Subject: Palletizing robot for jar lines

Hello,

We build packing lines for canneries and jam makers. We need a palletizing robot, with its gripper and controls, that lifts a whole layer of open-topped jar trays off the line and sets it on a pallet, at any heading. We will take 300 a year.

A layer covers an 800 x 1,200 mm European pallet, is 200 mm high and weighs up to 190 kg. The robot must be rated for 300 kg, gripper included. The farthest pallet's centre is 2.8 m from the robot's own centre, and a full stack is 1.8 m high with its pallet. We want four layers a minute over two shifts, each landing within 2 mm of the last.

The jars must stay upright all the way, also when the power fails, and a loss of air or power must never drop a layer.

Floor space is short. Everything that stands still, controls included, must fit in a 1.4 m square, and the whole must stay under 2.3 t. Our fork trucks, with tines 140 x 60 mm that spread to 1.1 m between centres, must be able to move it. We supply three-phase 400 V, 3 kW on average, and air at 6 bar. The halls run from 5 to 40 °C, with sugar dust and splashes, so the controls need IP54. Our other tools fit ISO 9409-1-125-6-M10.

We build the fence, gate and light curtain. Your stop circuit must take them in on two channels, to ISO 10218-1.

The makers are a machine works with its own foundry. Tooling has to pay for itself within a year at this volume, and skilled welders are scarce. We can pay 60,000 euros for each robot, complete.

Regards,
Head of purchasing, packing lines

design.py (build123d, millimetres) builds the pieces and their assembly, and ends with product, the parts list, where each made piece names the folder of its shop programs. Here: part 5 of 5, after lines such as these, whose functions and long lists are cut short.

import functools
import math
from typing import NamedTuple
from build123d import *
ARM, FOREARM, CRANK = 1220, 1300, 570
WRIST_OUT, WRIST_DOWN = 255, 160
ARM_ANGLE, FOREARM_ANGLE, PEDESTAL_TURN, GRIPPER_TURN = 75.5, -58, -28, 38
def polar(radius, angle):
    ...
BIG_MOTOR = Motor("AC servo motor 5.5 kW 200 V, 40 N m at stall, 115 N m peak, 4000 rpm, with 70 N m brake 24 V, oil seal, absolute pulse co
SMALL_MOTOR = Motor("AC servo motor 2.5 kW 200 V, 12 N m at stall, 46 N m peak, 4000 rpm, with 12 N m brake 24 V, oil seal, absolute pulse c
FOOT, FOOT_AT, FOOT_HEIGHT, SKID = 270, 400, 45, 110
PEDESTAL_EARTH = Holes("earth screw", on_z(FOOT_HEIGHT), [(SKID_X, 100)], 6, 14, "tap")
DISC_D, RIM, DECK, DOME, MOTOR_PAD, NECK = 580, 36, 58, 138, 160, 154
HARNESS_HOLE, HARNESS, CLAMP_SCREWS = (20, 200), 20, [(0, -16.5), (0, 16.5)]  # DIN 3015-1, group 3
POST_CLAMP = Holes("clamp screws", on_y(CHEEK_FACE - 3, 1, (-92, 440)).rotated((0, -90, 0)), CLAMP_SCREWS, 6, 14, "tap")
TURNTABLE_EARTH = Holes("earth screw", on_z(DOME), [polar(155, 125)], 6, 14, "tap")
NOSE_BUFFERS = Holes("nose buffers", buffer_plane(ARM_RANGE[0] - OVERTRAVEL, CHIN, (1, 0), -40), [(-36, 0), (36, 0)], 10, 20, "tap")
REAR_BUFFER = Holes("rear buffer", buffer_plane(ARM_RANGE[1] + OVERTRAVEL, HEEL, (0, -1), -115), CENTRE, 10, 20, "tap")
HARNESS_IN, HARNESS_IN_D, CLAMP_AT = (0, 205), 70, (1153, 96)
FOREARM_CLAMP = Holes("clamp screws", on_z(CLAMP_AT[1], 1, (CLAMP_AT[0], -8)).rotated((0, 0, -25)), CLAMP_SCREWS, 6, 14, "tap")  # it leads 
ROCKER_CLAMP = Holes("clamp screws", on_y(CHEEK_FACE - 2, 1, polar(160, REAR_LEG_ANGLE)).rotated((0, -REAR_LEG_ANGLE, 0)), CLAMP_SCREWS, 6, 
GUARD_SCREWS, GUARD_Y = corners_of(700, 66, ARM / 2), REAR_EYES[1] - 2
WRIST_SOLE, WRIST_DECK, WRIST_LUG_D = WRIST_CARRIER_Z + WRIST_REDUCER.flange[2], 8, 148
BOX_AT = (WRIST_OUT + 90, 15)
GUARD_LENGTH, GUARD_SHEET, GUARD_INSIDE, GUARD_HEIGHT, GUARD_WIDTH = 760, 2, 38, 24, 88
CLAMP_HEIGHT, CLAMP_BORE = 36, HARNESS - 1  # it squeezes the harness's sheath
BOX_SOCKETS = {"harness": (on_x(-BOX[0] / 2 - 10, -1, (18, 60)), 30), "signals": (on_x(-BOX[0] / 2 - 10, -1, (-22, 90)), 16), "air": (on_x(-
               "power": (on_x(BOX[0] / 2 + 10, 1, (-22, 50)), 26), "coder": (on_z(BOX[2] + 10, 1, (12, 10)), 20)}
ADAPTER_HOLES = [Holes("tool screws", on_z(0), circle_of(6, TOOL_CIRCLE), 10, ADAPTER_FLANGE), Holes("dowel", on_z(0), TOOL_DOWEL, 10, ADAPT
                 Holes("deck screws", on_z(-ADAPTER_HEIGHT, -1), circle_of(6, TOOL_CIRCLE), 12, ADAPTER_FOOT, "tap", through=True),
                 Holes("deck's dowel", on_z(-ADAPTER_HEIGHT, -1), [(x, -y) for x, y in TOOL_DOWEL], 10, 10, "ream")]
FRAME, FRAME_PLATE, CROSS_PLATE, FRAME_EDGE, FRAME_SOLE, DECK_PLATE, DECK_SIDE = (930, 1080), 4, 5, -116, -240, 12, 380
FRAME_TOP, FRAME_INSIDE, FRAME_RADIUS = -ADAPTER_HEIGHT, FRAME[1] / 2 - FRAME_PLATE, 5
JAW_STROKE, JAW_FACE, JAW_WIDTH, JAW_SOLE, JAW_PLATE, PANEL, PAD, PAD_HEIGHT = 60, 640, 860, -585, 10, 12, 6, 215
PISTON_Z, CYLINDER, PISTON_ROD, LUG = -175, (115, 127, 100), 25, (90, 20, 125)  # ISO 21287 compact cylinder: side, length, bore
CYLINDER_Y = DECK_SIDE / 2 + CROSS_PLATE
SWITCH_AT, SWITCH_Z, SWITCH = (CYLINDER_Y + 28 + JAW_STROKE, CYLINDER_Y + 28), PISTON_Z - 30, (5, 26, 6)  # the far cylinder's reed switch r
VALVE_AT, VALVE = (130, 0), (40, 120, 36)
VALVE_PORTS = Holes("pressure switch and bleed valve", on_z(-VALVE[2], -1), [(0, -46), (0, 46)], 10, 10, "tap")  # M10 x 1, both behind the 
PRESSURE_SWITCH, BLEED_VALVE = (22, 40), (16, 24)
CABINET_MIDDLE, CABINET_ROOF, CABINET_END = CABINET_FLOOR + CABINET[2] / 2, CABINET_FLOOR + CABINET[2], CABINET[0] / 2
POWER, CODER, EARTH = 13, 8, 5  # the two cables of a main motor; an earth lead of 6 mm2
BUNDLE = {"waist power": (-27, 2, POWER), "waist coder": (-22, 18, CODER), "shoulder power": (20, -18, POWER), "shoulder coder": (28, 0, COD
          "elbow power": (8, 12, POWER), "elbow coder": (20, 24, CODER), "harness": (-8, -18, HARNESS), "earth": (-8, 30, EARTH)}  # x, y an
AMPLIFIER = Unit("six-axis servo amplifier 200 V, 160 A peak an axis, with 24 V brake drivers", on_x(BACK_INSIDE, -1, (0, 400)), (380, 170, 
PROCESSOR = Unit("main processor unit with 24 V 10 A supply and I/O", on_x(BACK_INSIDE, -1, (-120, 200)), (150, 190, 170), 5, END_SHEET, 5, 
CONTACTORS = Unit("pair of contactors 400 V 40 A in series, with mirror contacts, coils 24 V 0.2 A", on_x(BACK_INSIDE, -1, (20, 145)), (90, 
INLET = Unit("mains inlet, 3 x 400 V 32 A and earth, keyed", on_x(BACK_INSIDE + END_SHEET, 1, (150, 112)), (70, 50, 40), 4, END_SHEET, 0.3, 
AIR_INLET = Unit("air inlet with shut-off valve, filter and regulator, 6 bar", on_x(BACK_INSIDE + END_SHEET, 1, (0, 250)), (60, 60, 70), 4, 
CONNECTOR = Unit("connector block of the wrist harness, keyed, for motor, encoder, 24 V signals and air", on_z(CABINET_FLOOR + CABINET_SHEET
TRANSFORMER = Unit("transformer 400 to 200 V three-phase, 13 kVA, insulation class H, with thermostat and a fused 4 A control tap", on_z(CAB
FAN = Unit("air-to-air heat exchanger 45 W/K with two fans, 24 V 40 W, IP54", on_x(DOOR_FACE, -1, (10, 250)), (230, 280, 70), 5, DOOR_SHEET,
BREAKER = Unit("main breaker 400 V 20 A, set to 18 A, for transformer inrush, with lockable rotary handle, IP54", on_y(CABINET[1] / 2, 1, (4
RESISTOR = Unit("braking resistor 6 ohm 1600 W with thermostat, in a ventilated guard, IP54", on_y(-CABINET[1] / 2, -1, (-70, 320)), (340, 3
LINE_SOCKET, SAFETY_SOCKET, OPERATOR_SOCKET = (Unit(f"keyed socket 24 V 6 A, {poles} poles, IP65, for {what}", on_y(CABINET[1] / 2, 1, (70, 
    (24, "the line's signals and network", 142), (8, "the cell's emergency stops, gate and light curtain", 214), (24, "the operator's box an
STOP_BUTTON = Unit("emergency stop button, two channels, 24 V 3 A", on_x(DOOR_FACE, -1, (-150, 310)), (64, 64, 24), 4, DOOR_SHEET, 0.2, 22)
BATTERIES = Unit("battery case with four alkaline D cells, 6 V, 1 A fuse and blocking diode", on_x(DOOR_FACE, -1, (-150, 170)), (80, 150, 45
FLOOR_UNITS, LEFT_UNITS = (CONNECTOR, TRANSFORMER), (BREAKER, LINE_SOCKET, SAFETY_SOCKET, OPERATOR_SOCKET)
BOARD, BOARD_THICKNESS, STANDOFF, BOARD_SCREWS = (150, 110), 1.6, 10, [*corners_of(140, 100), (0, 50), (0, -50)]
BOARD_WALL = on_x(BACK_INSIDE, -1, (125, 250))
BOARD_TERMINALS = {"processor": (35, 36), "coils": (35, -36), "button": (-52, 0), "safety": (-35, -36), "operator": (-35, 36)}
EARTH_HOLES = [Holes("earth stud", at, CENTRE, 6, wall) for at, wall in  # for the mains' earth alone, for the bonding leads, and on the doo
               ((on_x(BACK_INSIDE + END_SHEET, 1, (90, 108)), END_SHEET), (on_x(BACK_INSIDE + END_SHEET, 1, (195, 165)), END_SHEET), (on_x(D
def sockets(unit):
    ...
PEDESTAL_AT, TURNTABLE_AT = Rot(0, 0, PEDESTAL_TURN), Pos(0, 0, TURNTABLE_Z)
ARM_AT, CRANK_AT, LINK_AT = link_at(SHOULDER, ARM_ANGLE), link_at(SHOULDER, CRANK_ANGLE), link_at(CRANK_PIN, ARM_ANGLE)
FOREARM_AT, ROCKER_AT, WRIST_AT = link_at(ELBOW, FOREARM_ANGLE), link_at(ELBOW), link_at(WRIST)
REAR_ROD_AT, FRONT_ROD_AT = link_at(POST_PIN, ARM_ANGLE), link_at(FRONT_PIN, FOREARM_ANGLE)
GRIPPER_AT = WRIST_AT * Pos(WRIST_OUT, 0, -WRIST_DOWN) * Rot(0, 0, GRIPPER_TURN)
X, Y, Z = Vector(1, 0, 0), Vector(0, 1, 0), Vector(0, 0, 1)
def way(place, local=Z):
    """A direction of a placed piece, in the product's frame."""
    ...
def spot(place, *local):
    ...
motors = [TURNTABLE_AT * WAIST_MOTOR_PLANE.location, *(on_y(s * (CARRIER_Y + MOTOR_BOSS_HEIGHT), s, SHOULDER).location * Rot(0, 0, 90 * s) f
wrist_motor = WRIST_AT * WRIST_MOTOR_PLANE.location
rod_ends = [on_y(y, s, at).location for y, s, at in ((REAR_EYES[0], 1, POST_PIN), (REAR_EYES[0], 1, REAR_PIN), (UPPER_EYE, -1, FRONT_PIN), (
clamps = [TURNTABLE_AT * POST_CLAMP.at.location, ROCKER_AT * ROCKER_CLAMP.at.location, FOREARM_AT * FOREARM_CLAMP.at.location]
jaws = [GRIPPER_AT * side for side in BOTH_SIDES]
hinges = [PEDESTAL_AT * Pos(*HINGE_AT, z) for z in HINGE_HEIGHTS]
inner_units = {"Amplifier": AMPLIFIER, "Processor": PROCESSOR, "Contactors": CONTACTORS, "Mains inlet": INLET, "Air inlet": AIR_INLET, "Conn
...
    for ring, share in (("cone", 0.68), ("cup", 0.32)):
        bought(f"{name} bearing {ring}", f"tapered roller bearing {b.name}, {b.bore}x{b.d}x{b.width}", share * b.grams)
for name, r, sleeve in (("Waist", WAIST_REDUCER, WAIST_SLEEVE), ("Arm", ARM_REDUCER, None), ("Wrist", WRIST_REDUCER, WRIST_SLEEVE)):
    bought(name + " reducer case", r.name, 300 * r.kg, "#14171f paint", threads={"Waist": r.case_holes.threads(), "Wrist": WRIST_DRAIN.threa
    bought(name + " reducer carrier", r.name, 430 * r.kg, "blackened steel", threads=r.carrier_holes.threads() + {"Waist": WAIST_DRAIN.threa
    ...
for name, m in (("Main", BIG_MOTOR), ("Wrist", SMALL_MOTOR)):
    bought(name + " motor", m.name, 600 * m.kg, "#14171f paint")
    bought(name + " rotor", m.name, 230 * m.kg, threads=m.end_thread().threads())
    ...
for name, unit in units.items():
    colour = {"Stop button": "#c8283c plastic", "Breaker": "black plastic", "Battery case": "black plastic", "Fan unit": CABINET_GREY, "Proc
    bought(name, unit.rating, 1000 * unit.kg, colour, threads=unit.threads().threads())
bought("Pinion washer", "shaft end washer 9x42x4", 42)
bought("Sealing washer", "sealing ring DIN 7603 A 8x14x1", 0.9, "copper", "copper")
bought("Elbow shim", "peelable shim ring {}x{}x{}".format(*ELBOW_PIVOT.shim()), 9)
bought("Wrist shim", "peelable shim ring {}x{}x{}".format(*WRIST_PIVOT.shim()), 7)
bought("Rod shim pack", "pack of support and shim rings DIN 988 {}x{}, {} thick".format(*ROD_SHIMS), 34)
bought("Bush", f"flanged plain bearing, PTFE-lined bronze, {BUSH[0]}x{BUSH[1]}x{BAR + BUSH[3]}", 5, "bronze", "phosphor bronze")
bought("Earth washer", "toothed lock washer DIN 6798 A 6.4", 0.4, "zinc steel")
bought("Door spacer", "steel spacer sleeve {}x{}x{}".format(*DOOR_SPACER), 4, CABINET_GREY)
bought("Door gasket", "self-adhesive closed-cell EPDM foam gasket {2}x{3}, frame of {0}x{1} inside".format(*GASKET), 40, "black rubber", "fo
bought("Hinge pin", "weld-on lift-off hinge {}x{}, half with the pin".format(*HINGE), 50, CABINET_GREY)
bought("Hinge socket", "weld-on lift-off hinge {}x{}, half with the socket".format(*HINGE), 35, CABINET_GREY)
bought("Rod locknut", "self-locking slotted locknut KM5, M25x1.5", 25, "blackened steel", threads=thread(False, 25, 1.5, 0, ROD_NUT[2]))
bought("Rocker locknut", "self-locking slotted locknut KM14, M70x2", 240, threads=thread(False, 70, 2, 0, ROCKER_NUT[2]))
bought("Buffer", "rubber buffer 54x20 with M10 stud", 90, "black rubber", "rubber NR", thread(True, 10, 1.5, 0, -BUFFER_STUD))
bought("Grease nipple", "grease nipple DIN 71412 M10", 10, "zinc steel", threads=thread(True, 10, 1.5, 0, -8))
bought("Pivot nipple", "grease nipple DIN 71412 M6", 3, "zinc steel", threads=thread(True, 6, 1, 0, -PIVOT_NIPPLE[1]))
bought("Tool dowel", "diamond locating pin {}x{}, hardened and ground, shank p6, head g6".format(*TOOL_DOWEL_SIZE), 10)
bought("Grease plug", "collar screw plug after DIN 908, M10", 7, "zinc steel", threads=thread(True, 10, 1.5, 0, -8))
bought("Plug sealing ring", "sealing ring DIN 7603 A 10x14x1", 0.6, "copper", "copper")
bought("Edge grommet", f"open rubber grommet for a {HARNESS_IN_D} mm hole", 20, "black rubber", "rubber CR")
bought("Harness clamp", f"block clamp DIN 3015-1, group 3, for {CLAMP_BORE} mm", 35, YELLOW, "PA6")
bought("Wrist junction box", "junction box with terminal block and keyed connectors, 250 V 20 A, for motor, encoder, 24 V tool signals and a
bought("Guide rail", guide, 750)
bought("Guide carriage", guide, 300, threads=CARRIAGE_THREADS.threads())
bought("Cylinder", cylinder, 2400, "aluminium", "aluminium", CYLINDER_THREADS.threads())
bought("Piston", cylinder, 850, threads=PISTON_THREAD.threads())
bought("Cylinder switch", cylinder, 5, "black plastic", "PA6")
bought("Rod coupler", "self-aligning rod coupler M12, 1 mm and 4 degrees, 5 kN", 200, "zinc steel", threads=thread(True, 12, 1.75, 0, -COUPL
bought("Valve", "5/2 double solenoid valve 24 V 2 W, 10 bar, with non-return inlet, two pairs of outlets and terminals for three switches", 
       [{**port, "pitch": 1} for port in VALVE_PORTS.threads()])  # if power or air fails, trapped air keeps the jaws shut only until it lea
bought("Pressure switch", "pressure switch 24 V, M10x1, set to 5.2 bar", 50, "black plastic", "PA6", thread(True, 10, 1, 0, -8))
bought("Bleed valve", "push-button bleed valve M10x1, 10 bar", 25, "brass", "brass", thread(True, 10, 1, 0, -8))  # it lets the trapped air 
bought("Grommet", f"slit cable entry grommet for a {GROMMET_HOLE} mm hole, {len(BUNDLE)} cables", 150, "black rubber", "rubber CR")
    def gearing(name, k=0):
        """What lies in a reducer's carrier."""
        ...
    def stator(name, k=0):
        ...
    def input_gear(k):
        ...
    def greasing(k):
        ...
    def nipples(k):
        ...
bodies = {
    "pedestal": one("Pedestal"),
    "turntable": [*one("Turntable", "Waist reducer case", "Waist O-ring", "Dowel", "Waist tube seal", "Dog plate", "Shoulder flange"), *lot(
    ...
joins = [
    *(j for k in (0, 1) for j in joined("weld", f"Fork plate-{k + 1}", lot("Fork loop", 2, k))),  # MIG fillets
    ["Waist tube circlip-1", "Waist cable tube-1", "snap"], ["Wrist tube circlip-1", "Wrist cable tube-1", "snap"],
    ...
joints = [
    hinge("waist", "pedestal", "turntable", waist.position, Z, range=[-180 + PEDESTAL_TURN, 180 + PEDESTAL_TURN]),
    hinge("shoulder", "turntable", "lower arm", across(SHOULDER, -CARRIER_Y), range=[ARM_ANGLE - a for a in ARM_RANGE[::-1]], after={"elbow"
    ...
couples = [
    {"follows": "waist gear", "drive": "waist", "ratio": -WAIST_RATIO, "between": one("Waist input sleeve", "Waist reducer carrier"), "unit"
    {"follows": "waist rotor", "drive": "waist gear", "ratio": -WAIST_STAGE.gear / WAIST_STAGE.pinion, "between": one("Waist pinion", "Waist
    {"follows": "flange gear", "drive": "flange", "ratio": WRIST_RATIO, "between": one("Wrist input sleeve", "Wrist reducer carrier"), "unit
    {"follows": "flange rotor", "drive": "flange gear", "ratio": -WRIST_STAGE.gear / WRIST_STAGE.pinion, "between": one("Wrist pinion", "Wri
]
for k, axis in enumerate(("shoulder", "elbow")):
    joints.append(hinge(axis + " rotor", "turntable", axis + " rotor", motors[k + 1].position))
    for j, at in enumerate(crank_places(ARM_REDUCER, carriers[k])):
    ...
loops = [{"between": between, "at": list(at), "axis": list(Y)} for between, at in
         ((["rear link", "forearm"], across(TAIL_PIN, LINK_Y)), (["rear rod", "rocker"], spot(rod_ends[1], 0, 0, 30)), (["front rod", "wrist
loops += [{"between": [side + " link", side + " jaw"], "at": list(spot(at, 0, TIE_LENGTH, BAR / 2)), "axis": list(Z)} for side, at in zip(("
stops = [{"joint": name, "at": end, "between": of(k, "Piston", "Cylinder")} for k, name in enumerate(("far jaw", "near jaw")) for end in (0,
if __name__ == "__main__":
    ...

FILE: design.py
    # Rated: what an axis holds for good, the motor's stall torque times the ratio times 0.85, or the reducer's rating if that is less. Peak: 2.5 times that.
    # At full speed the shoulder gives 3000 N m for good, and more only for the second of a lift; the controller slows a cycle that would overheat a motor.
    drives = [
        {"joint": "waist", "by": of(0, "Main motor", "Main rotor"), "rated": 4850, "peak": 12100, "speed": 85, "brake": True},  # 144:1
        {"joint": "shoulder", "by": of(1, "Main motor", "Main rotor"), "rated": 7000, "peak": 17500, "speed": 90, "brake": True},  # 210:1
        {"joint": "elbow", "by": of(2, "Main motor", "Main rotor"), "rated": 7000, "peak": 17500, "speed": 100, "brake": True},  # 210:1
        {"joint": "flange", "by": one("Wrist motor", "Wrist rotor"), "rated": 980, "peak": 2450, "speed": 190, "brake": True},  # 101:1
        {"joint": "far jaw", "by": one("Cylinder", "Piston"), "rated": 4200, "peak": 4400, "speed": 150},
    ]

    # ------------------------------------------------------------ Cables
    # Supply rails
    #   400 V three-phase, 18 A: the cell's isolator > mains inlet > breaker > transformer (18.8 A), 4 x 6 mm2; the earth core goes to a stud of its own on the cabinet.
    #   Earth, 6 mm2: a second stud > door, pedestal and turntable; each motor has an earth core in its cable.
    #   200 V three-phase, 36 A when the breaker carries its 18: transformer > both contactors (40 A) > amplifier, 4 x 10 mm2; 200 V, 2 A: transformer > processor.
    #   24 V, 10 A: the processor's supply > brake drivers (4 x 1.3 A), stop board (0.5 A), heat exchanger (1.7 A), valve and switches (0.2 A), line socket (1 A).
    #   5 V, 1.2 A: amplifier > four encoders; 6 V: battery case > amplifier > encoders, while the mains is off.
    #   Air, 6 bar: air inlet > connector block > wrist harness > junction box > valve > both ends of both cylinders.
    # Drivers and inputs
    #   Waist, shoulder, elbow motors, 30 A, 80 A peak: amplifier axes 1 to 3 (160 A), each by a cable of 4 x 4 mm2 with a pair for its brake.
    #   Wrist motor, 12 A, 32 A peak, and its brake: amplifier axis 4, 4 x 1.5 mm2 and a pair in the wrist harness.
    #   Encoders: the amplifier's four serial inputs, by screened cables of three pairs. Braking resistor, 65 A and 25 kW at 390 V: the amplifier's chopper, 2 x 4 mm2.
    #   Thermostats of resistor and transformer: inputs of amplifier and processor, by a pair in their cables; either takes the run signal away.
    #   Stop chain, two channels, one in the plus and one in the minus line: stop button > safety socket (the cell's stops) > operator socket (stops of box and pendant, mode key) >
    #     gate and light curtain, or the pendant's enabling switch > force-guided relays K1 and K2 > both contactors and the brake drivers' enable.
    #   Reset: the button on the operator's box > mirror contacts of the contactors, K1 and K2 > K3. The drives come on when it is let go and the processor says run.
    #   Heat exchanger and both coils of the valve: the processor's 24 V outputs. Line socket: its I/O and network.
    #   Pressure switch and two cylinder switches: the processor's inputs, by the valve's cable. A lift needs 5.2 bar and both reed switches off; if that is lost, the arm stops.
    frames = {"pedestal": PEDESTAL_AT, "turntable": TURNTABLE_AT, "rear rod": REAR_ROD_AT, "rocker": ROCKER_AT, "forearm": FOREARM_AT, "wrist": WRIST_AT, "gripper": GRIPPER_AT}

    def on(body, *points):
        """Points of a cable, each a place and a heading in that link's own coordinates."""
        return [[body, list(spot(frames[body], *at)), list(way(frames[body], Vector(heading).normalized()))] for at, heading in points]

    def back(points):
        return [[body, at, [-v for v in heading]] for body, at, heading in points[::-1]]

    def cable(d, *runs, finish="black rubber"):
        return {"d": d, "finish": finish, "through": [point for run in runs for point in run]}

    def out_of(unit, k=None, v=0):
        """A cable leaves the unit's k-th socket, or its back through the wall."""
        return on("pedestal", (unit.spot(0, v, True), -unit.at.z_dir) if k is None else (unit.spot(sockets(unit)[k]), unit.at.z_dir))

    def terminal(name):
        return on("pedestal", (BOARD_WALL.from_local_coords((*BOARD_TERMINALS[name], STANDOFF + 14)), BOARD_WALL.z_dir))

    def inside(*points):
        return on("pedestal", *points)

    def through_waist(name, toward):
        """Up through the cabinet's grommet and the turntable's, free to twist over the 750 between the two, then over a quarter circle toward that angle."""
        x, y, d = BUNDLE[name]
        below, top, out, radius = Vector(x, y).rotate(Axis.Z, -PEDESTAL_TURN), Vector(x, y, NECK + 12), Vector(*polar(1, toward)), 2.9 * d + 11
        bend = [(top + out * (radius - u) + Z * v, out * v + Z * u) for u, v in (polar(radius, a) for a in (0, 45, 90))]
        return [*inside((below + Z * (CABINET_ROOF - 15), Z), (below + Z * (CABINET_ROOF + 30), Z)), *on("turntable", ((x, y, NECK - 10), Z), *bend)]

    def plugs(body, at, m):
        """The last points of a motor's power cable and of its encoder cable."""
        local = frames[body].inverse() * at
        return on(body, (spot(local, *m.power_plug()), way(local, Z))), on(body, (spot(local, *m.coder_plug()), way(local, -X)))

    def box_socket(name):
        at = BOX_SOCKETS[name][0]
        return on("wrist", (at.origin + Vector(*BOX_AT, WRIST_DECK - 2), at.z_dir))

    def in_clamp(body, holes, sense=1):
        middle, heading = holes.at.offset(CLAMP_HEIGHT / 2).origin, holes.at.x_dir * sense
        return on(body, (middle - heading * 15, heading), (middle + heading * 15, heading))

    def air_line(k, j):
        """From an outlet of the valve, through a cross plate, to the rear or front end of a cylinder."""
        s, port = (1, -1)[k], CYLINDER_Y + (12, CYLINDER[1] - 12)[j]
        crossing = [((40, -115 - 14 * j, -140 + 14 * j), -X), ((-70, -120 - 14 * j, -165 + 14 * j), -X)] if k else []
        return cable(8, on("gripper", ((VALVE_AT[0] + 20 * j - 10, s * (VALVE[1] / 2 + 12), FRAME_TOP - DECK_PLATE - 18), Y * s), *crossing,
                           ((s * (112 + 22 * j), s * (CYLINDER_Y - 33 + 30 * j), PISTON_Z + 8), Y * s), ((s * (CYLINDER[0] / 2 + 14), s * port, PISTON_Z), -X * s)), finish="blue plastic")

    def switch_lead(k):
        """From a cylinder's reed switch, through a cross plate, to the valve."""
        s = (1, -1)[k]
        run = [((-20, -105, -205), (1, 0.4, 0)), ((110, -8, -200), (1, 0.4, 0.3))] if k else [((130, 30, -204), -Y)]
        return cable(3, on("gripper", ((s * (CYLINDER[0] / 2 + SWITCH[0]), s * SWITCH_AT[k], SWITCH_Z), X * s), ((s * 110, s * (CYLINDER_Y - 2), SWITCH_Z + 5), -Y * s), *run, (switch_socket, Z)))

    def extra(unit, k):
        """A cable leaves a socket beside the unit's middle row."""
        return inside((unit.spot(*unit.more[k]), unit.at.z_dir))

    switch_socket = Vector(*VALVE_AT, FRAME_TOP - DECK_PLATE - VALVE[2] - 12)
    motor_plugs, wrist_plugs = [plugs("turntable", at, BIG_MOTOR) for at in motors], plugs("wrist", wrist_motor, SMALL_MOTOR)

    GUARD_MIDDLE, GREEN_YELLOW, bond = GUARD_Y + GUARD_HEIGHT / 2, "#7fb023 plastic", EARTH_HOLES[1].at.offset(-16).origin
    cables = [
        # Waist, shoulder and elbow motors: power with brake, and encoder
        cable(POWER, out_of(AMPLIFIER, 3), through_waist("waist power", 188), on("turntable", ((-205, -115, 205), (-0.3, -1, 0)), ((-175, -235, 235), (0.7, -0.6, 0.6))), motor_plugs[0][0]),
        cable(CODER, out_of(AMPLIFIER, 2), through_waist("waist coder", 176), on("turntable", ((-222, -105, 205), (-0.3, -1, 0.2)), ((-185, -285, 350), (0.3, -0.3, 1)), ((-152, -296, 432), (0.5, 0.1, 0.85))), motor_plugs[0][1]),
        cable(POWER, out_of(AMPLIFIER, 7), through_waist("shoulder power", -64), on("turntable", ((80, -235, 205), (0.2, -1, 0)), ((190, -345, 220), (1, -0.1, 0.1)), ((330, -368, 240), (1, -0.2, 0.1))), motor_plugs[1][0]),
        cable(CODER, out_of(AMPLIFIER, 6), through_waist("shoulder coder", -45), on("turntable", ((96, -235, 205), (0.2, -1, 0)), ((200, -360, 200), (1, -0.6, 0)), ((365, -535, 215), (0.6, -0.8, 0.3))), motor_plugs[1][1]),
        cable(POWER, out_of(AMPLIFIER, 5), through_waist("elbow power", 76), on("turntable", ((34, 260, 200), Y), ((150, 350, 215), (1, 0.1, 0.1)), ((330, 368, 240), (1, 0.2, 0.1))), motor_plugs[2][0]),
        cable(CODER, out_of(AMPLIFIER, 4), through_waist("elbow coder", 55), on("turntable", ((46, 150, 186), (-0.1, 1, -0.1)), ((36, 260, 182), Y), ((170, 365, 190), (1, 0.6, 0)), ((365, 535, 215), (0.6, 0.8, 0.3))), motor_plugs[2][1]),
        # Wrist harness: through the waist, up the post and the rear rod, over the rocker and through the forearm, with a loop at each pivot
        cable(HARNESS, out_of(CONNECTOR, 2), through_waist("harness", 88), on("turntable", ((4, 245, 202), (-0.08, 1, 0.15)), ((-38, 322, 285), (-0.55, 0.2, 1))), in_clamp("turntable", POST_CLAMP),
              on("turntable", ((-150, 365, 620), (-0.2, 0.4, 1))), on("rear rod", ((90, 400, 55), (1, -0.1, -0.4)), (((ARM - GUARD_LENGTH) / 2, GUARD_MIDDLE, 0), X), (((ARM + GUARD_LENGTH) / 2, GUARD_MIDDLE, 0), X), ((1130, 400, 5), (1, 0.35, 0.1))),
              on("rocker", ((-420, 445, 345), (1, 0, 0.2)), ((-275, 385, 235), (0.5, -0.55, -0.7))), in_clamp("rocker", ROCKER_CLAMP, -1), on("rocker", ((-10, 345, 62), (1, 0.5, 0.35)), ((62, 355, 190), (0.2, -0.4, 1)), ((78, 215, 245), (0.4, -1, -0.45))),
              on("forearm", ((HARNESS_IN[0] - 5, 82, HARNESS_IN[1]), (1, -1, 0)), ((170, 0, 205), X), ((500, 0, 150), (1, 0, -0.22)), ((930, 0, 58), (1, 0, -0.1)), ((1064, 14, 94), (1, -0.03, 0.45))), in_clamp("forearm", FOREARM_CLAMP),
              on("wrist", ((66, -124, 83), (1, -0.85, -0.95)), ((123, -131, 44), (1, 0.4, -0.5)), ((249, 28, 55), (1, 0.35, 0.3))), back(box_socket("harness")), finish="dark grey rubber"),
        cable(9, box_socket("power"), on("wrist", ((428, -58, 46), -Y), ((399, -120, 33), (-1, -0.75, 0.1))), wrist_plugs[0]),
        cable(7, box_socket("coder"), on("wrist", ((372, -15, 212), (0.4, -1, 0.1)), ((378, -100, 200), (-0.2, -1, -0.2))), wrist_plugs[1]),
        # Signals and air through the hollow wrist to the valve, and on to the cylinders
        *(cable(d, box_socket(name), on("wrist", ((WRIST_OUT, y, 30), -Z)), on("gripper", ((0, y, FRAME_TOP), -Z), ((50, socket / 2, FRAME_TOP - 42), (1, socket / 80, 0)), ((VALVE_AT[0] - VALVE[0] / 2 - 12, socket, FRAME_TOP - DECK_PLATE - 18), X)), finish=finish)
          for name, d, y, socket, finish in (("signals", 6, -7, -40, "black rubber"), ("air", 8, 7, 0, "blue plastic"))),
        *(air_line(k, j) for k in (0, 1) for j in (0, 1)), switch_lead(0), switch_lead(1),
        cable(3, on("gripper", (switch_socket + Vector(0, -VALVE_PORTS.spots[0][1], 12 - PRESSURE_SWITCH[1]), -Z), (switch_socket + Vector(0, 24, -50), -Y), (switch_socket + Y * 2, Z))),
        # In the cabinet: mains and drive power
        cable(14, out_of(INLET), inside(((90, 155, 112), -X), ((-10, 160, 220), Z), ((25, 160, 360), (0.1, 0, 1))), back(out_of(BREAKER, v=8))),
        cable(EARTH, out_of(INLET, v=-11), inside(((262, 120, 104), -Y), (EARTH_HOLES[0].at.offset(-16).origin, X)), finish=GREEN_YELLOW),
        cable(EARTH, inside((bond, -X), ((150, 200, 172), -X), ((-60, 215, 270), (-1, 0, 0.9)), ((-220, 195, 420), (-1, -0.3, 0.4)), (EARTH_HOLES[2].at.offset(-16).origin, -X)), finish=GREEN_YELLOW),
        cable(EARTH, inside((bond + X * 3 + Z * 3, Z), ((255, 215, 205), (-1, 0.1, 0.5)), ((60, 205, 330), (-1, -0.3, 0.6)), ((-15, 60, 455), (-0.15, -1, 0.5))), through_waist("earth", 130),
              on("turntable", ((*TURNTABLE_EARTH.spots[0], DOME + 7), -Z)), finish=GREEN_YELLOW),
        cable(EARTH, inside((EARTH_HOLES[1].at.offset(6).origin, X), ((380, 150, 155), (0.3, -1, -0.6)), ((*PEDESTAL_EARTH.spots[0], FOOT_HEIGHT + 7), -Z)), finish=GREEN_YELLOW),
        cable(14, out_of(BREAKER, v=-8), inside(((-70, 105, 440), (-1, -0.5, -0.2))), back(out_of(TRANSFORMER, 0))),
        cable(15, out_of(TRANSFORMER, 4), inside(((22, 8, 343), (1, -0.15, 0.03)), ((96, -6, 240), (0.1, 0, -1))), back(out_of(CONTACTORS, 1))),
        cable(15, out_of(CONTACTORS, 0), inside(((112, 62, 205), (-0.6, 0.5, 1)), ((55, 135, 335), (0, 0.3, 1))), back(out_of(AMPLIFIER, 0))),
        cable(7, out_of(TRANSFORMER, 3), inside(((-30, -90, 320), (0.7, -0.7, 0)), ((50, -172, 230), (0.6, 0, -1))), back(out_of(PROCESSOR, 3))),
        cable(10, out_of(RESISTOR), inside(((-20, -135, 375), (1, 0.4, 0.5))), back(out_of(AMPLIFIER, 8))),
        # Control and stop circuit; what goes to the door crosses at its hinges
        cable(7, out_of(PROCESSOR, 2), inside(((80, -150, 300), Z)), back(out_of(AMPLIFIER, 9))),
        cable(7, out_of(PROCESSOR, 0), inside(((70, -20, 235), (0, 1, 0.6)), ((135, 65, 284), (1, 0.5, 0.1))), back(terminal("processor"))),
        cable(6, terminal("coils"), inside(((195, 92, 212), (-1, 0, -0.15)), ((160, 55, 186), (0, -1, -0.4))), back(extra(CONTACTORS, 0))),
        cable(7, out_of(SAFETY_SOCKET), inside(((135, 162, 214), X)), back(terminal("safety"))),
        cable(8, out_of(OPERATOR_SOCKET), inside(((135, 162, 286), X)), back(terminal("operator"))),
        cable(8, out_of(LINE_SOCKET), inside(((70, 90, 142), -Y), ((60, -70, 215), (0, -1, 0.7))), back(extra(PROCESSOR, 1))),
        cable(6, terminal("button"), inside(((60, 190, 255), -X), ((-205, 185, 310), -X), ((-270, 110, 310), -Y), ((-275, -110, 310), -Y)), back(out_of(STOP_BUTTON))),
        cable(5, out_of(PROCESSOR, 1), inside(((40, -40, 195), (-0.3, 1, 0)), ((10, 120, 190), (-0.3, 1, 0)), ((-200, 170, 240), -X), ((-275, 90, 250), -Y), ((-280, 45, 250), -Y)), back(out_of(FAN))),
        cable(5, out_of(BATTERIES), inside(((-275, -110, 170), Y), ((-270, 120, 170), Y), ((-200, 190, 190), (1, 0, 0.4)), ((-10, 135, 370), (1, -0.3, 0.6))), back(out_of(AMPLIFIER, 1))),
        # Leads to the wrist harness: motor, encoder, tool signals, air
        cable(9, extra(AMPLIFIER, 0), inside(((45, 70, 250), -Z)), back(out_of(CONNECTOR, 4))),
        cable(7, extra(AMPLIFIER, 1), inside(((45, -32, 250), -Z)), back(out_of(CONNECTOR, 1))),
        cable(6, extra(PROCESSOR, 0), inside(((55, -95, 160), (-1, 0.6, 0))), back(out_of(CONNECTOR, 0))),
        cable(8, out_of(AIR_INLET), inside(((120, 30, 250), -X)), back(out_of(CONNECTOR, 3)), finish="blue plastic"),
    ]

    # ------------------------------------------------------------ Order of assembly
    def put(names, toward=Z, travel=60):
        return {"put": names, "from": list(toward), "travel": travel}

    def enter(names, *moves):
        return {"put": names, "path": [list(move) for move in moves]}

    def each(names, toward=Z, travel=60):
        return [put([name], toward, travel) for name in names]

    def group(name, first, steps):
        return {"group": name, "steps": [{"put": first}, *steps]}

    def bearing(name, k):
        return of(k, name + " bearing cone", name + " bearing cup")

    def reducer(name, k=0):
        return [*of(k, name + " reducer case"), *gearing(name, k), *lot(name + " crankshaft", 3, k), *([] if name == "Arm" else one(name + " input sleeve"))]

    def fit_motor(name, k, at, gear):
        """The motor takes its gear on the bench, and goes in with it."""
        label, out = f"{name} motor {k + 1}", way(at)
        return [group(label, [*stator(name, k), *of(k, name + " rotor")], [*each(gear, -out, 130), put(of(k, name + " motor O-ring"), -out, 200)]),
                put(["@" + label], out, 200), put(lot(name + " motor screw", 4, k), out, 50)]

    def fill_rod_eye(k):
        out = way(rod_ends[k])
        return [put(bearing("Rod", 2 * k), -out), put(of(k, "Rod spacer"), -out), put(of(k, "Rod seal"), -out), put(of(k, "Rod shim pack"), out), put(bearing("Rod", 2 * k + 1), out),
                put(of(k, "Rod pin"), out, 130), put(of(k, "Rod cap"), out, 20)]

    def lock_rod(k):
        return [put(of(k, name), -way(rod_ends[k]), 50) for name in ("Rod washer", "Rod locknut")]

    def fit_tube(name, travel):
        return [group(name.lower() + " tube", one(name + " cable tube"), [put(one(name + " tube O-ring"), -Z)]), put([f"@{name.lower()} tube"], Z, travel), put(one(name + " tube circlip"), -Z)]

    def fit_grease(k):
        return [put([name], way(at), 25) for name, at in zip(greasing(k), grease_ports[k])]

    def fit_nipples(k):
        return [put([name], way(at), 20) for name, at in zip(nipples(k), pivot_nipples[2 * k:])]

    def fit_earth_stud(k, travel):
        inward = way(earth_washers[k])
        return [put(of(k, "Earth stud"), -inward), put(of(k, "Earth washer"), inward, travel), put(of(k, "Earth nut"), inward, travel)]

    def fit_clamp(k):
        return [put(of(k, "Harness clamp"), way(clamps[k])), put(lot("Clamp screw", 2, k), way(clamps[k]))]

    def fit_unit(name):
        unit, out = units[name], way(PEDESTAL_AT * units[name].at.location)
        k = [n for n, u in units.items() if u.screw == unit.screw].index(name)
        step = enter(one(name), Z * 40, -front * 420) if unit in FLOOR_UNITS else put(one(name), out, 60 if unit.lead else 640)
        screws = lot(f"Unit screw M{unit.screw}", 4, k)
        return [step, enter(screws, -out * 60, -front * 600) if name in side_units else put(screws, -out, 640 if unit in (INLET, AIR_INLET) else 20)]

    front, along_arm, along_forearm, along_crank = way(PEDESTAL_AT, X), way(ARM_AT, X), way(FOREARM_AT, X), way(CRANK_AT, X)
    order = [
        {"put": one("Pedestal")},
        *(step for k in (0, 1) for step in (group(f"fork bracket {k + 1}", of(k, "Fork plate"), [put(lot("Fork loop", 2, k))]), put([f"@fork bracket {k + 1}"]), put(lot("Bracket screw", 4, k)))),
        # Waist
        group("waist reducer", reducer("Waist"), [put(one("Dowel"))]), put(["@waist reducer"]),
        fit_grease(0)[1], put(lot("Waist carrier washer", 18), -Z, 70), put(lot("Waist carrier screw", 18), -Z, 75), *fit_tube("Waist", 240), put(one("Waist centre gear"), Z, 90), put(lot("Waist gear screw", 8)),
        put(one("Waist O-ring"), Z, 150),
        group("turntable", one("Turntable"), [put(one("Waist tube seal")), put(one("Dog plate"), -Z), put(lot("Dog screw", 2), -Z), put(lot("Buffer", 2), NOSE_BUFFERS.at.z_dir, 25),
                                              put(["Buffer-3"], REAR_BUFFER.at.z_dir, 25), fit_grease(0)[0], *fit_clamp(0),
                                              put(one("Cable plate")), put(lot("Cable plate screw", 3)), put(["Grommet-2"]), put(["Earth washer-5"]), put(["Earth screw-2"])]),
        put(["@turntable"], Z, 200), put(lot("Waist case screw", 12)), *fit_motor("Main", 0, motors[0], one("Waist pinion", "Pinion washer", "Pinion screw")),
        # Elbow drive, then lower arm and shoulder drive
        group("elbow reducer", reducer("Arm", 1), [put(["Dowel-3"], -Y)]), group("shoulder reducer", reducer("Arm", 0), [put(["Dowel-2"], Y)]),
        group("crank", one("Crank"), [put(["Arm O-ring-2"], Y), put(["@elbow reducer"], Y, 80), put(lot("Arm case screw", 24, 1), Y), put(["Input seal-2"], Y)]),
        enter(["@crank"], -Y * 100, Z * 500), put(lot("Arm carrier screw", 20, 1), Y), *fit_grease(3), *fit_motor("Main", 2, motors[2], input_gear(1)),
        group("lower arm", one("Lower arm"), [put(nth("Buffer", 4, 5), way(ARM_AT, -Z), 25), put(["Arm O-ring-1"], -Y), *fit_nipples(0)]),
        put(["@lower arm"], (X + Z).normalized(), 600), put(["@shoulder reducer"], -Y, 160), put(lot("Arm case screw", 24), -Y, 120), put(["Input seal-1"], -Y),
        put(one("Shoulder flange"), -Y), put([*lot("Ring screw", 12), *lot("Arm carrier screw", 20)], -Y), *fit_grease(2), *fit_motor("Main", 1, motors[1], input_gear(0)),
        # Forearm. Stubs and rocker shaft are chilled in liquid nitrogen, which takes 0.15 off 80: they slide in by hand, and the tie screw draws them home before they warm
        group("forearm", one("Forearm"), [*fit_clamp(2), put(one("Edge grommet"), Y, 30)]), put(["@forearm"], along_arm, 250), put(one("Rocker shaft"), Y, 190), put(one("Elbow stub"), -Y, 190), put(one("Elbow tie screw"), -Y, 230),
        put(["Elbow seal-1"], -Y, 100), put(bearing("Elbow", 0), -Y), put(["Elbow shim-1"], -Y), put(one("Elbow cap"), -Y), put(lot("Cap screw", 4, 0), -Y),
        put(["Elbow seal-2"], Y, 200), put(bearing("Elbow", 1), Y, 160), put(["Elbow shim-2"], Y, 130), put(one("Elbow ring"), Y, 130), put(one("Elbow ring seal"), Y, 120), put(lot("Cap screw", 4, 1), Y),
        # Rear link
        group("rear link", one("Rear link"), [step for k in (0, 1) for step in (put(bearing("Link", 2 * k), -Y), put(of(k, "Link spacer"), Y, 80), put(bearing("Link", 2 * k + 1), Y),
                                                                             put(of(2 * k, "Link seal"), -Y), put(of(2 * k + 1, "Link seal"), Y))] + fit_nipples(2)),
        put(["@rear link"], along_crank, 200), put(lot("Link pin", 2), Y, 165), put(lot("Link pin screw", 8), Y, 30), put(lot("Link sleeve", 2), -Y, 70), put(lot("Link draw screw", 2), -Y),
        # Wrist
        group("tool flange", one("Tool flange"), [put(["Tool dowel-2"]), put(["Tool dowel-1"], -Z)]),
        group("wrist reducer", reducer("Wrist"), [*fit_tube("Wrist", 110), put(one("Wrist centre gear"), Z, 70), put(lot("Wrist gear screw", 6)), put(one("Wrist O-ring"), Z, 100),
                                                  put(["@tool flange"], -Z), put(lot("Tool flange screw", 6), -Z)]),
        group("wrist plug", ["Grease plug-2"], [put(one("Plug sealing ring"), -way(grease_ports[1][1]), 25)]),
        group("wrist", one("Wrist housing"), [put(one("Wrist tube seal")), put(["@wrist reducer"], -Z, 110), put(lot("Wrist case screw", 12), -Z, 80),
                                              fit_grease(1)[0], put(["@wrist plug"], way(grease_ports[1][1]), 25), *fit_nipples(1),
                                              *fit_motor("Wrist", 0, wrist_motor, [*one("Wrist pinion"), *of(1, "Pinion washer", "Pinion screw")]), put(one("Wrist junction box")), put(lot("Box screw", 2), Z, 200)]),
        put(["@wrist"], along_forearm, 200),
        *(step for k, out in enumerate((-Y, Y)) for step in (put(of(k, "Wrist stub"), out, 160), put(of(k, "Wrist seal"), out, 100), put(bearing("Wrist", k), out), put(of(k, "Wrist tie washer"), out))),
        put(one("Wrist tie screw"), -Y, 330), put(one("Wrist tie nut"), Y), *(step for k, out in enumerate((-Y, Y)) for step in (put(of(k, "Wrist shim"), out), put(of(k, "Wrist cap"), out), put(lot("Cap screw", 4, 3 + k), out))),
        # Rocker and levelling rods. The rods take their pins and caps on the bench; the rocker goes onto its shaft and the front rod's upper pin at once
        group("front rod", one("Front rod"), [*fill_rod_eye(2), *fill_rod_eye(3), *fit_nipples(4)]), put(["@front rod"], Y, 80), *lock_rod(3),
        group("rocker", one("Rocker"), [put(bearing("Rocker", 0), -Y), put(one("Rocker seal"), -Y), put(bearing("Rocker", 1), Y), *fit_clamp(1), *fit_nipples(5)]),
        put(["@rocker"], Y, 100), put(one("Rocker locknut"), Y), put(one("Rocker cap"), Y), put(lot("Cap screw", 4, 2), Y), *lock_rod(2),
        group("rear rod", one("Rear rod"), [*fill_rod_eye(0), *fill_rod_eye(1), put(one("Cable guard"), Y), put(lot("Guard screw", 4), Y), *fit_nipples(3)]),
        put(["@rear rod"], Y, 80), *lock_rod(0), *lock_rod(1),
        # Gripper
        *(group(f"jaw {k + 1}", of(k, "Jaw plate"), [put(of(k, "Jaw panel"), -Z), put(of(k, "Jaw lug")), put(lot("Gusset", 7, k)[:5], -Z), put(lot("Gusset", 7, k)[5:]),
                                                     put(lot("Jaw rib", 3, k), way(at, -Y), 400), put(lot("Jaw beam", 2, k), -Z, 320), put(of(k, "Jaw pad"), way(at, -Y))]) for k, at in enumerate(jaws)),
        group("gripper", one("Deck"), [
            *(put(of(k, name), way(at, out)) for name, out in (("Cross plate", Y), ("Keel", X), ("End plate", Y), ("Side plate", X)) for k, at in enumerate(jaws)),
            put(one("Bridge"), -Z), put(lot("Rail seat", 2), -Z), put(one("Valve"), -Z), put(lot("Valve screw", 2), -Z), put(one("Pressure switch", "Bleed valve"), -Z, 130),
            *(step for k, at in enumerate(jaws) for step in (put(of(k, "Cylinder", "Piston", "Cylinder switch"), -Z, 130), enter(lot("Cylinder screw", 4, k), way(at, -Y) * 140, -Z * 160),
                                                             enter(of(k, "Rod coupler"), way(at, Y) * 25, -Z * 100), put(lot("Guide rail", 2, k), -Z), put(lot("Rail screw", 12, k), -Z),
                                                             put(lot("Guide carriage", 4, k), way(at, Y), 280), put([f"@jaw {k + 1}"], -Z, 150), put(lot("Jaw screw", 16, k), -Z), put(of(k, "Lug screw"), way(at, Y), 35)))]),
        group("adapter", one("Adapter"), [put(["Tool dowel-3"], -Z)]), put(["@adapter"], -Z),
        *(enter(of(k, name), -Z * drop, way(GRIPPER_AT, Vector(*s))) for k, s in enumerate(ADAPTER_HOLES[0].spots) for name, drop in (("Adapter washer", 5), ("Adapter screw", 31))),
        put(["@gripper"], -Z), put(lot("Deck screw", 6), -Z, 200),
        group("jaw lever", one("Jaw lever"), [put(one("Bush"), -Z)]), put(["@jaw lever"], -Z), put(one("Jaw pin"), -Z), enter(one("Jaw pin nut"), Z * 20, way(GRIPPER_AT, X) * 130, -Z * 150),
        *(step for k, (name, at) in enumerate(zip(("far link", "near link"), jaws)) for step in (
            group(name, of(k, "Jaw link"), [put(bodies[name][1:], -Z)]), enter(["@" + name], way(at, -Y) * 120, -Z * 100),
            put(of(1 + k, "Jaw pin"), -Z), enter(of(1 + k, "Jaw pin nut"), Z * 25, way(at, X) * 50, -Z * 150), put(of(3 + k, "Jaw pin"), Z, 200), put(of(3 + k, "Jaw pin nut"), -Z))),
        # Controller
        group("door", one("Door"), [put(lot("Door spacer", 6), front, 30), put(lot("Hinge socket", 2), way(PEDESTAL_AT, Y), 20), put(one("Door gasket"), front, 30), *fit_earth_stud(2, 60),
                                    *(step for name in door_units for step in fit_unit(name))]),
        group("controller", one("Cabinet floor"), [put(one("Cabinet roof")), put(one("Cabinet back"), front), put(one("Cabinet frame"), -front), put(lot("Hinge pin", 2), way(PEDESTAL_AT, Y), 20),
                                                   put(lot("Runner", 2), -Z), put(lot("Standoff", 6), front, 20), put(one("Grommet")), *fit_earth_stud(0, 640), *fit_earth_stud(1, 640),
                                                   put(one("Stop board"), -front, 620), put(lot("Board screw", 6), -front, 640), *(step for name in inner_units for step in fit_unit(name))]),
        put(["@controller"], -front, 1000), enter(nth("Runner screw", 1, 3), Z * 40, -front * 400), enter(nth("Runner screw", 2, 4), Z * 40, front * 400),
        *(step for name in side_units for step in fit_unit(name)),
        {**enter(["@door"], Z * 30, -front * 700), "turn": {"at": list(hinges[0].position), "axis": list(Z), "angle": -40}}, put(lot("Door screw", 6), -front),
        put(["Earth washer-4"]), put(["Earth screw-1"]),
    ]

    product = {
        "name": "Four-axis palletizing robot with layer gripper",
        "yearly": 300,
        "pieces": pieces, "bodies": bodies, "joins": joins, "joints": joints, "loops": loops, "couples": couples, "stops": stops, "drives": drives, "cables": cables, "order": order,
        "tools": [{"on": "Tool flange-1", "at": list(GRIPPER_AT.position), "payload_kg": 190}],  # with the gripper's 110 kg, the arm's rated 300
        "carries": [{"on": lot("Jaw pad", 2), "newtons": 1860}],
        "stands": False, "mounted": ["Pedestal-1"],
        "show": [
            {"move": {"shoulder": 8, "elbow": 4}, "seconds": 0.7},
            {"move": {"far jaw": JAW_STROKE}, "seconds": 0.5},
            {"move": {"shoulder": 0, "elbow": -30}, "seconds": 0.8},
            {"move": {"waist": -90, "flange": 90, "shoulder": 25}, "seconds": 1.3},
            {"move": {"shoulder": 52, "elbow": 6}, "seconds": 0.9},
            {"move": {"far jaw": 0}, "seconds": 0.5},
            {"move": {"shoulder": 20, "elbow": -25}, "seconds": 0.8},
            {"move": {"waist": 0, "flange": 0, "shoulder": 0, "elbow": 0}, "seconds": 1.3},
        ],
        "spec": {"grams": 2050000, "volts": 400, "watts": 3000},
    }
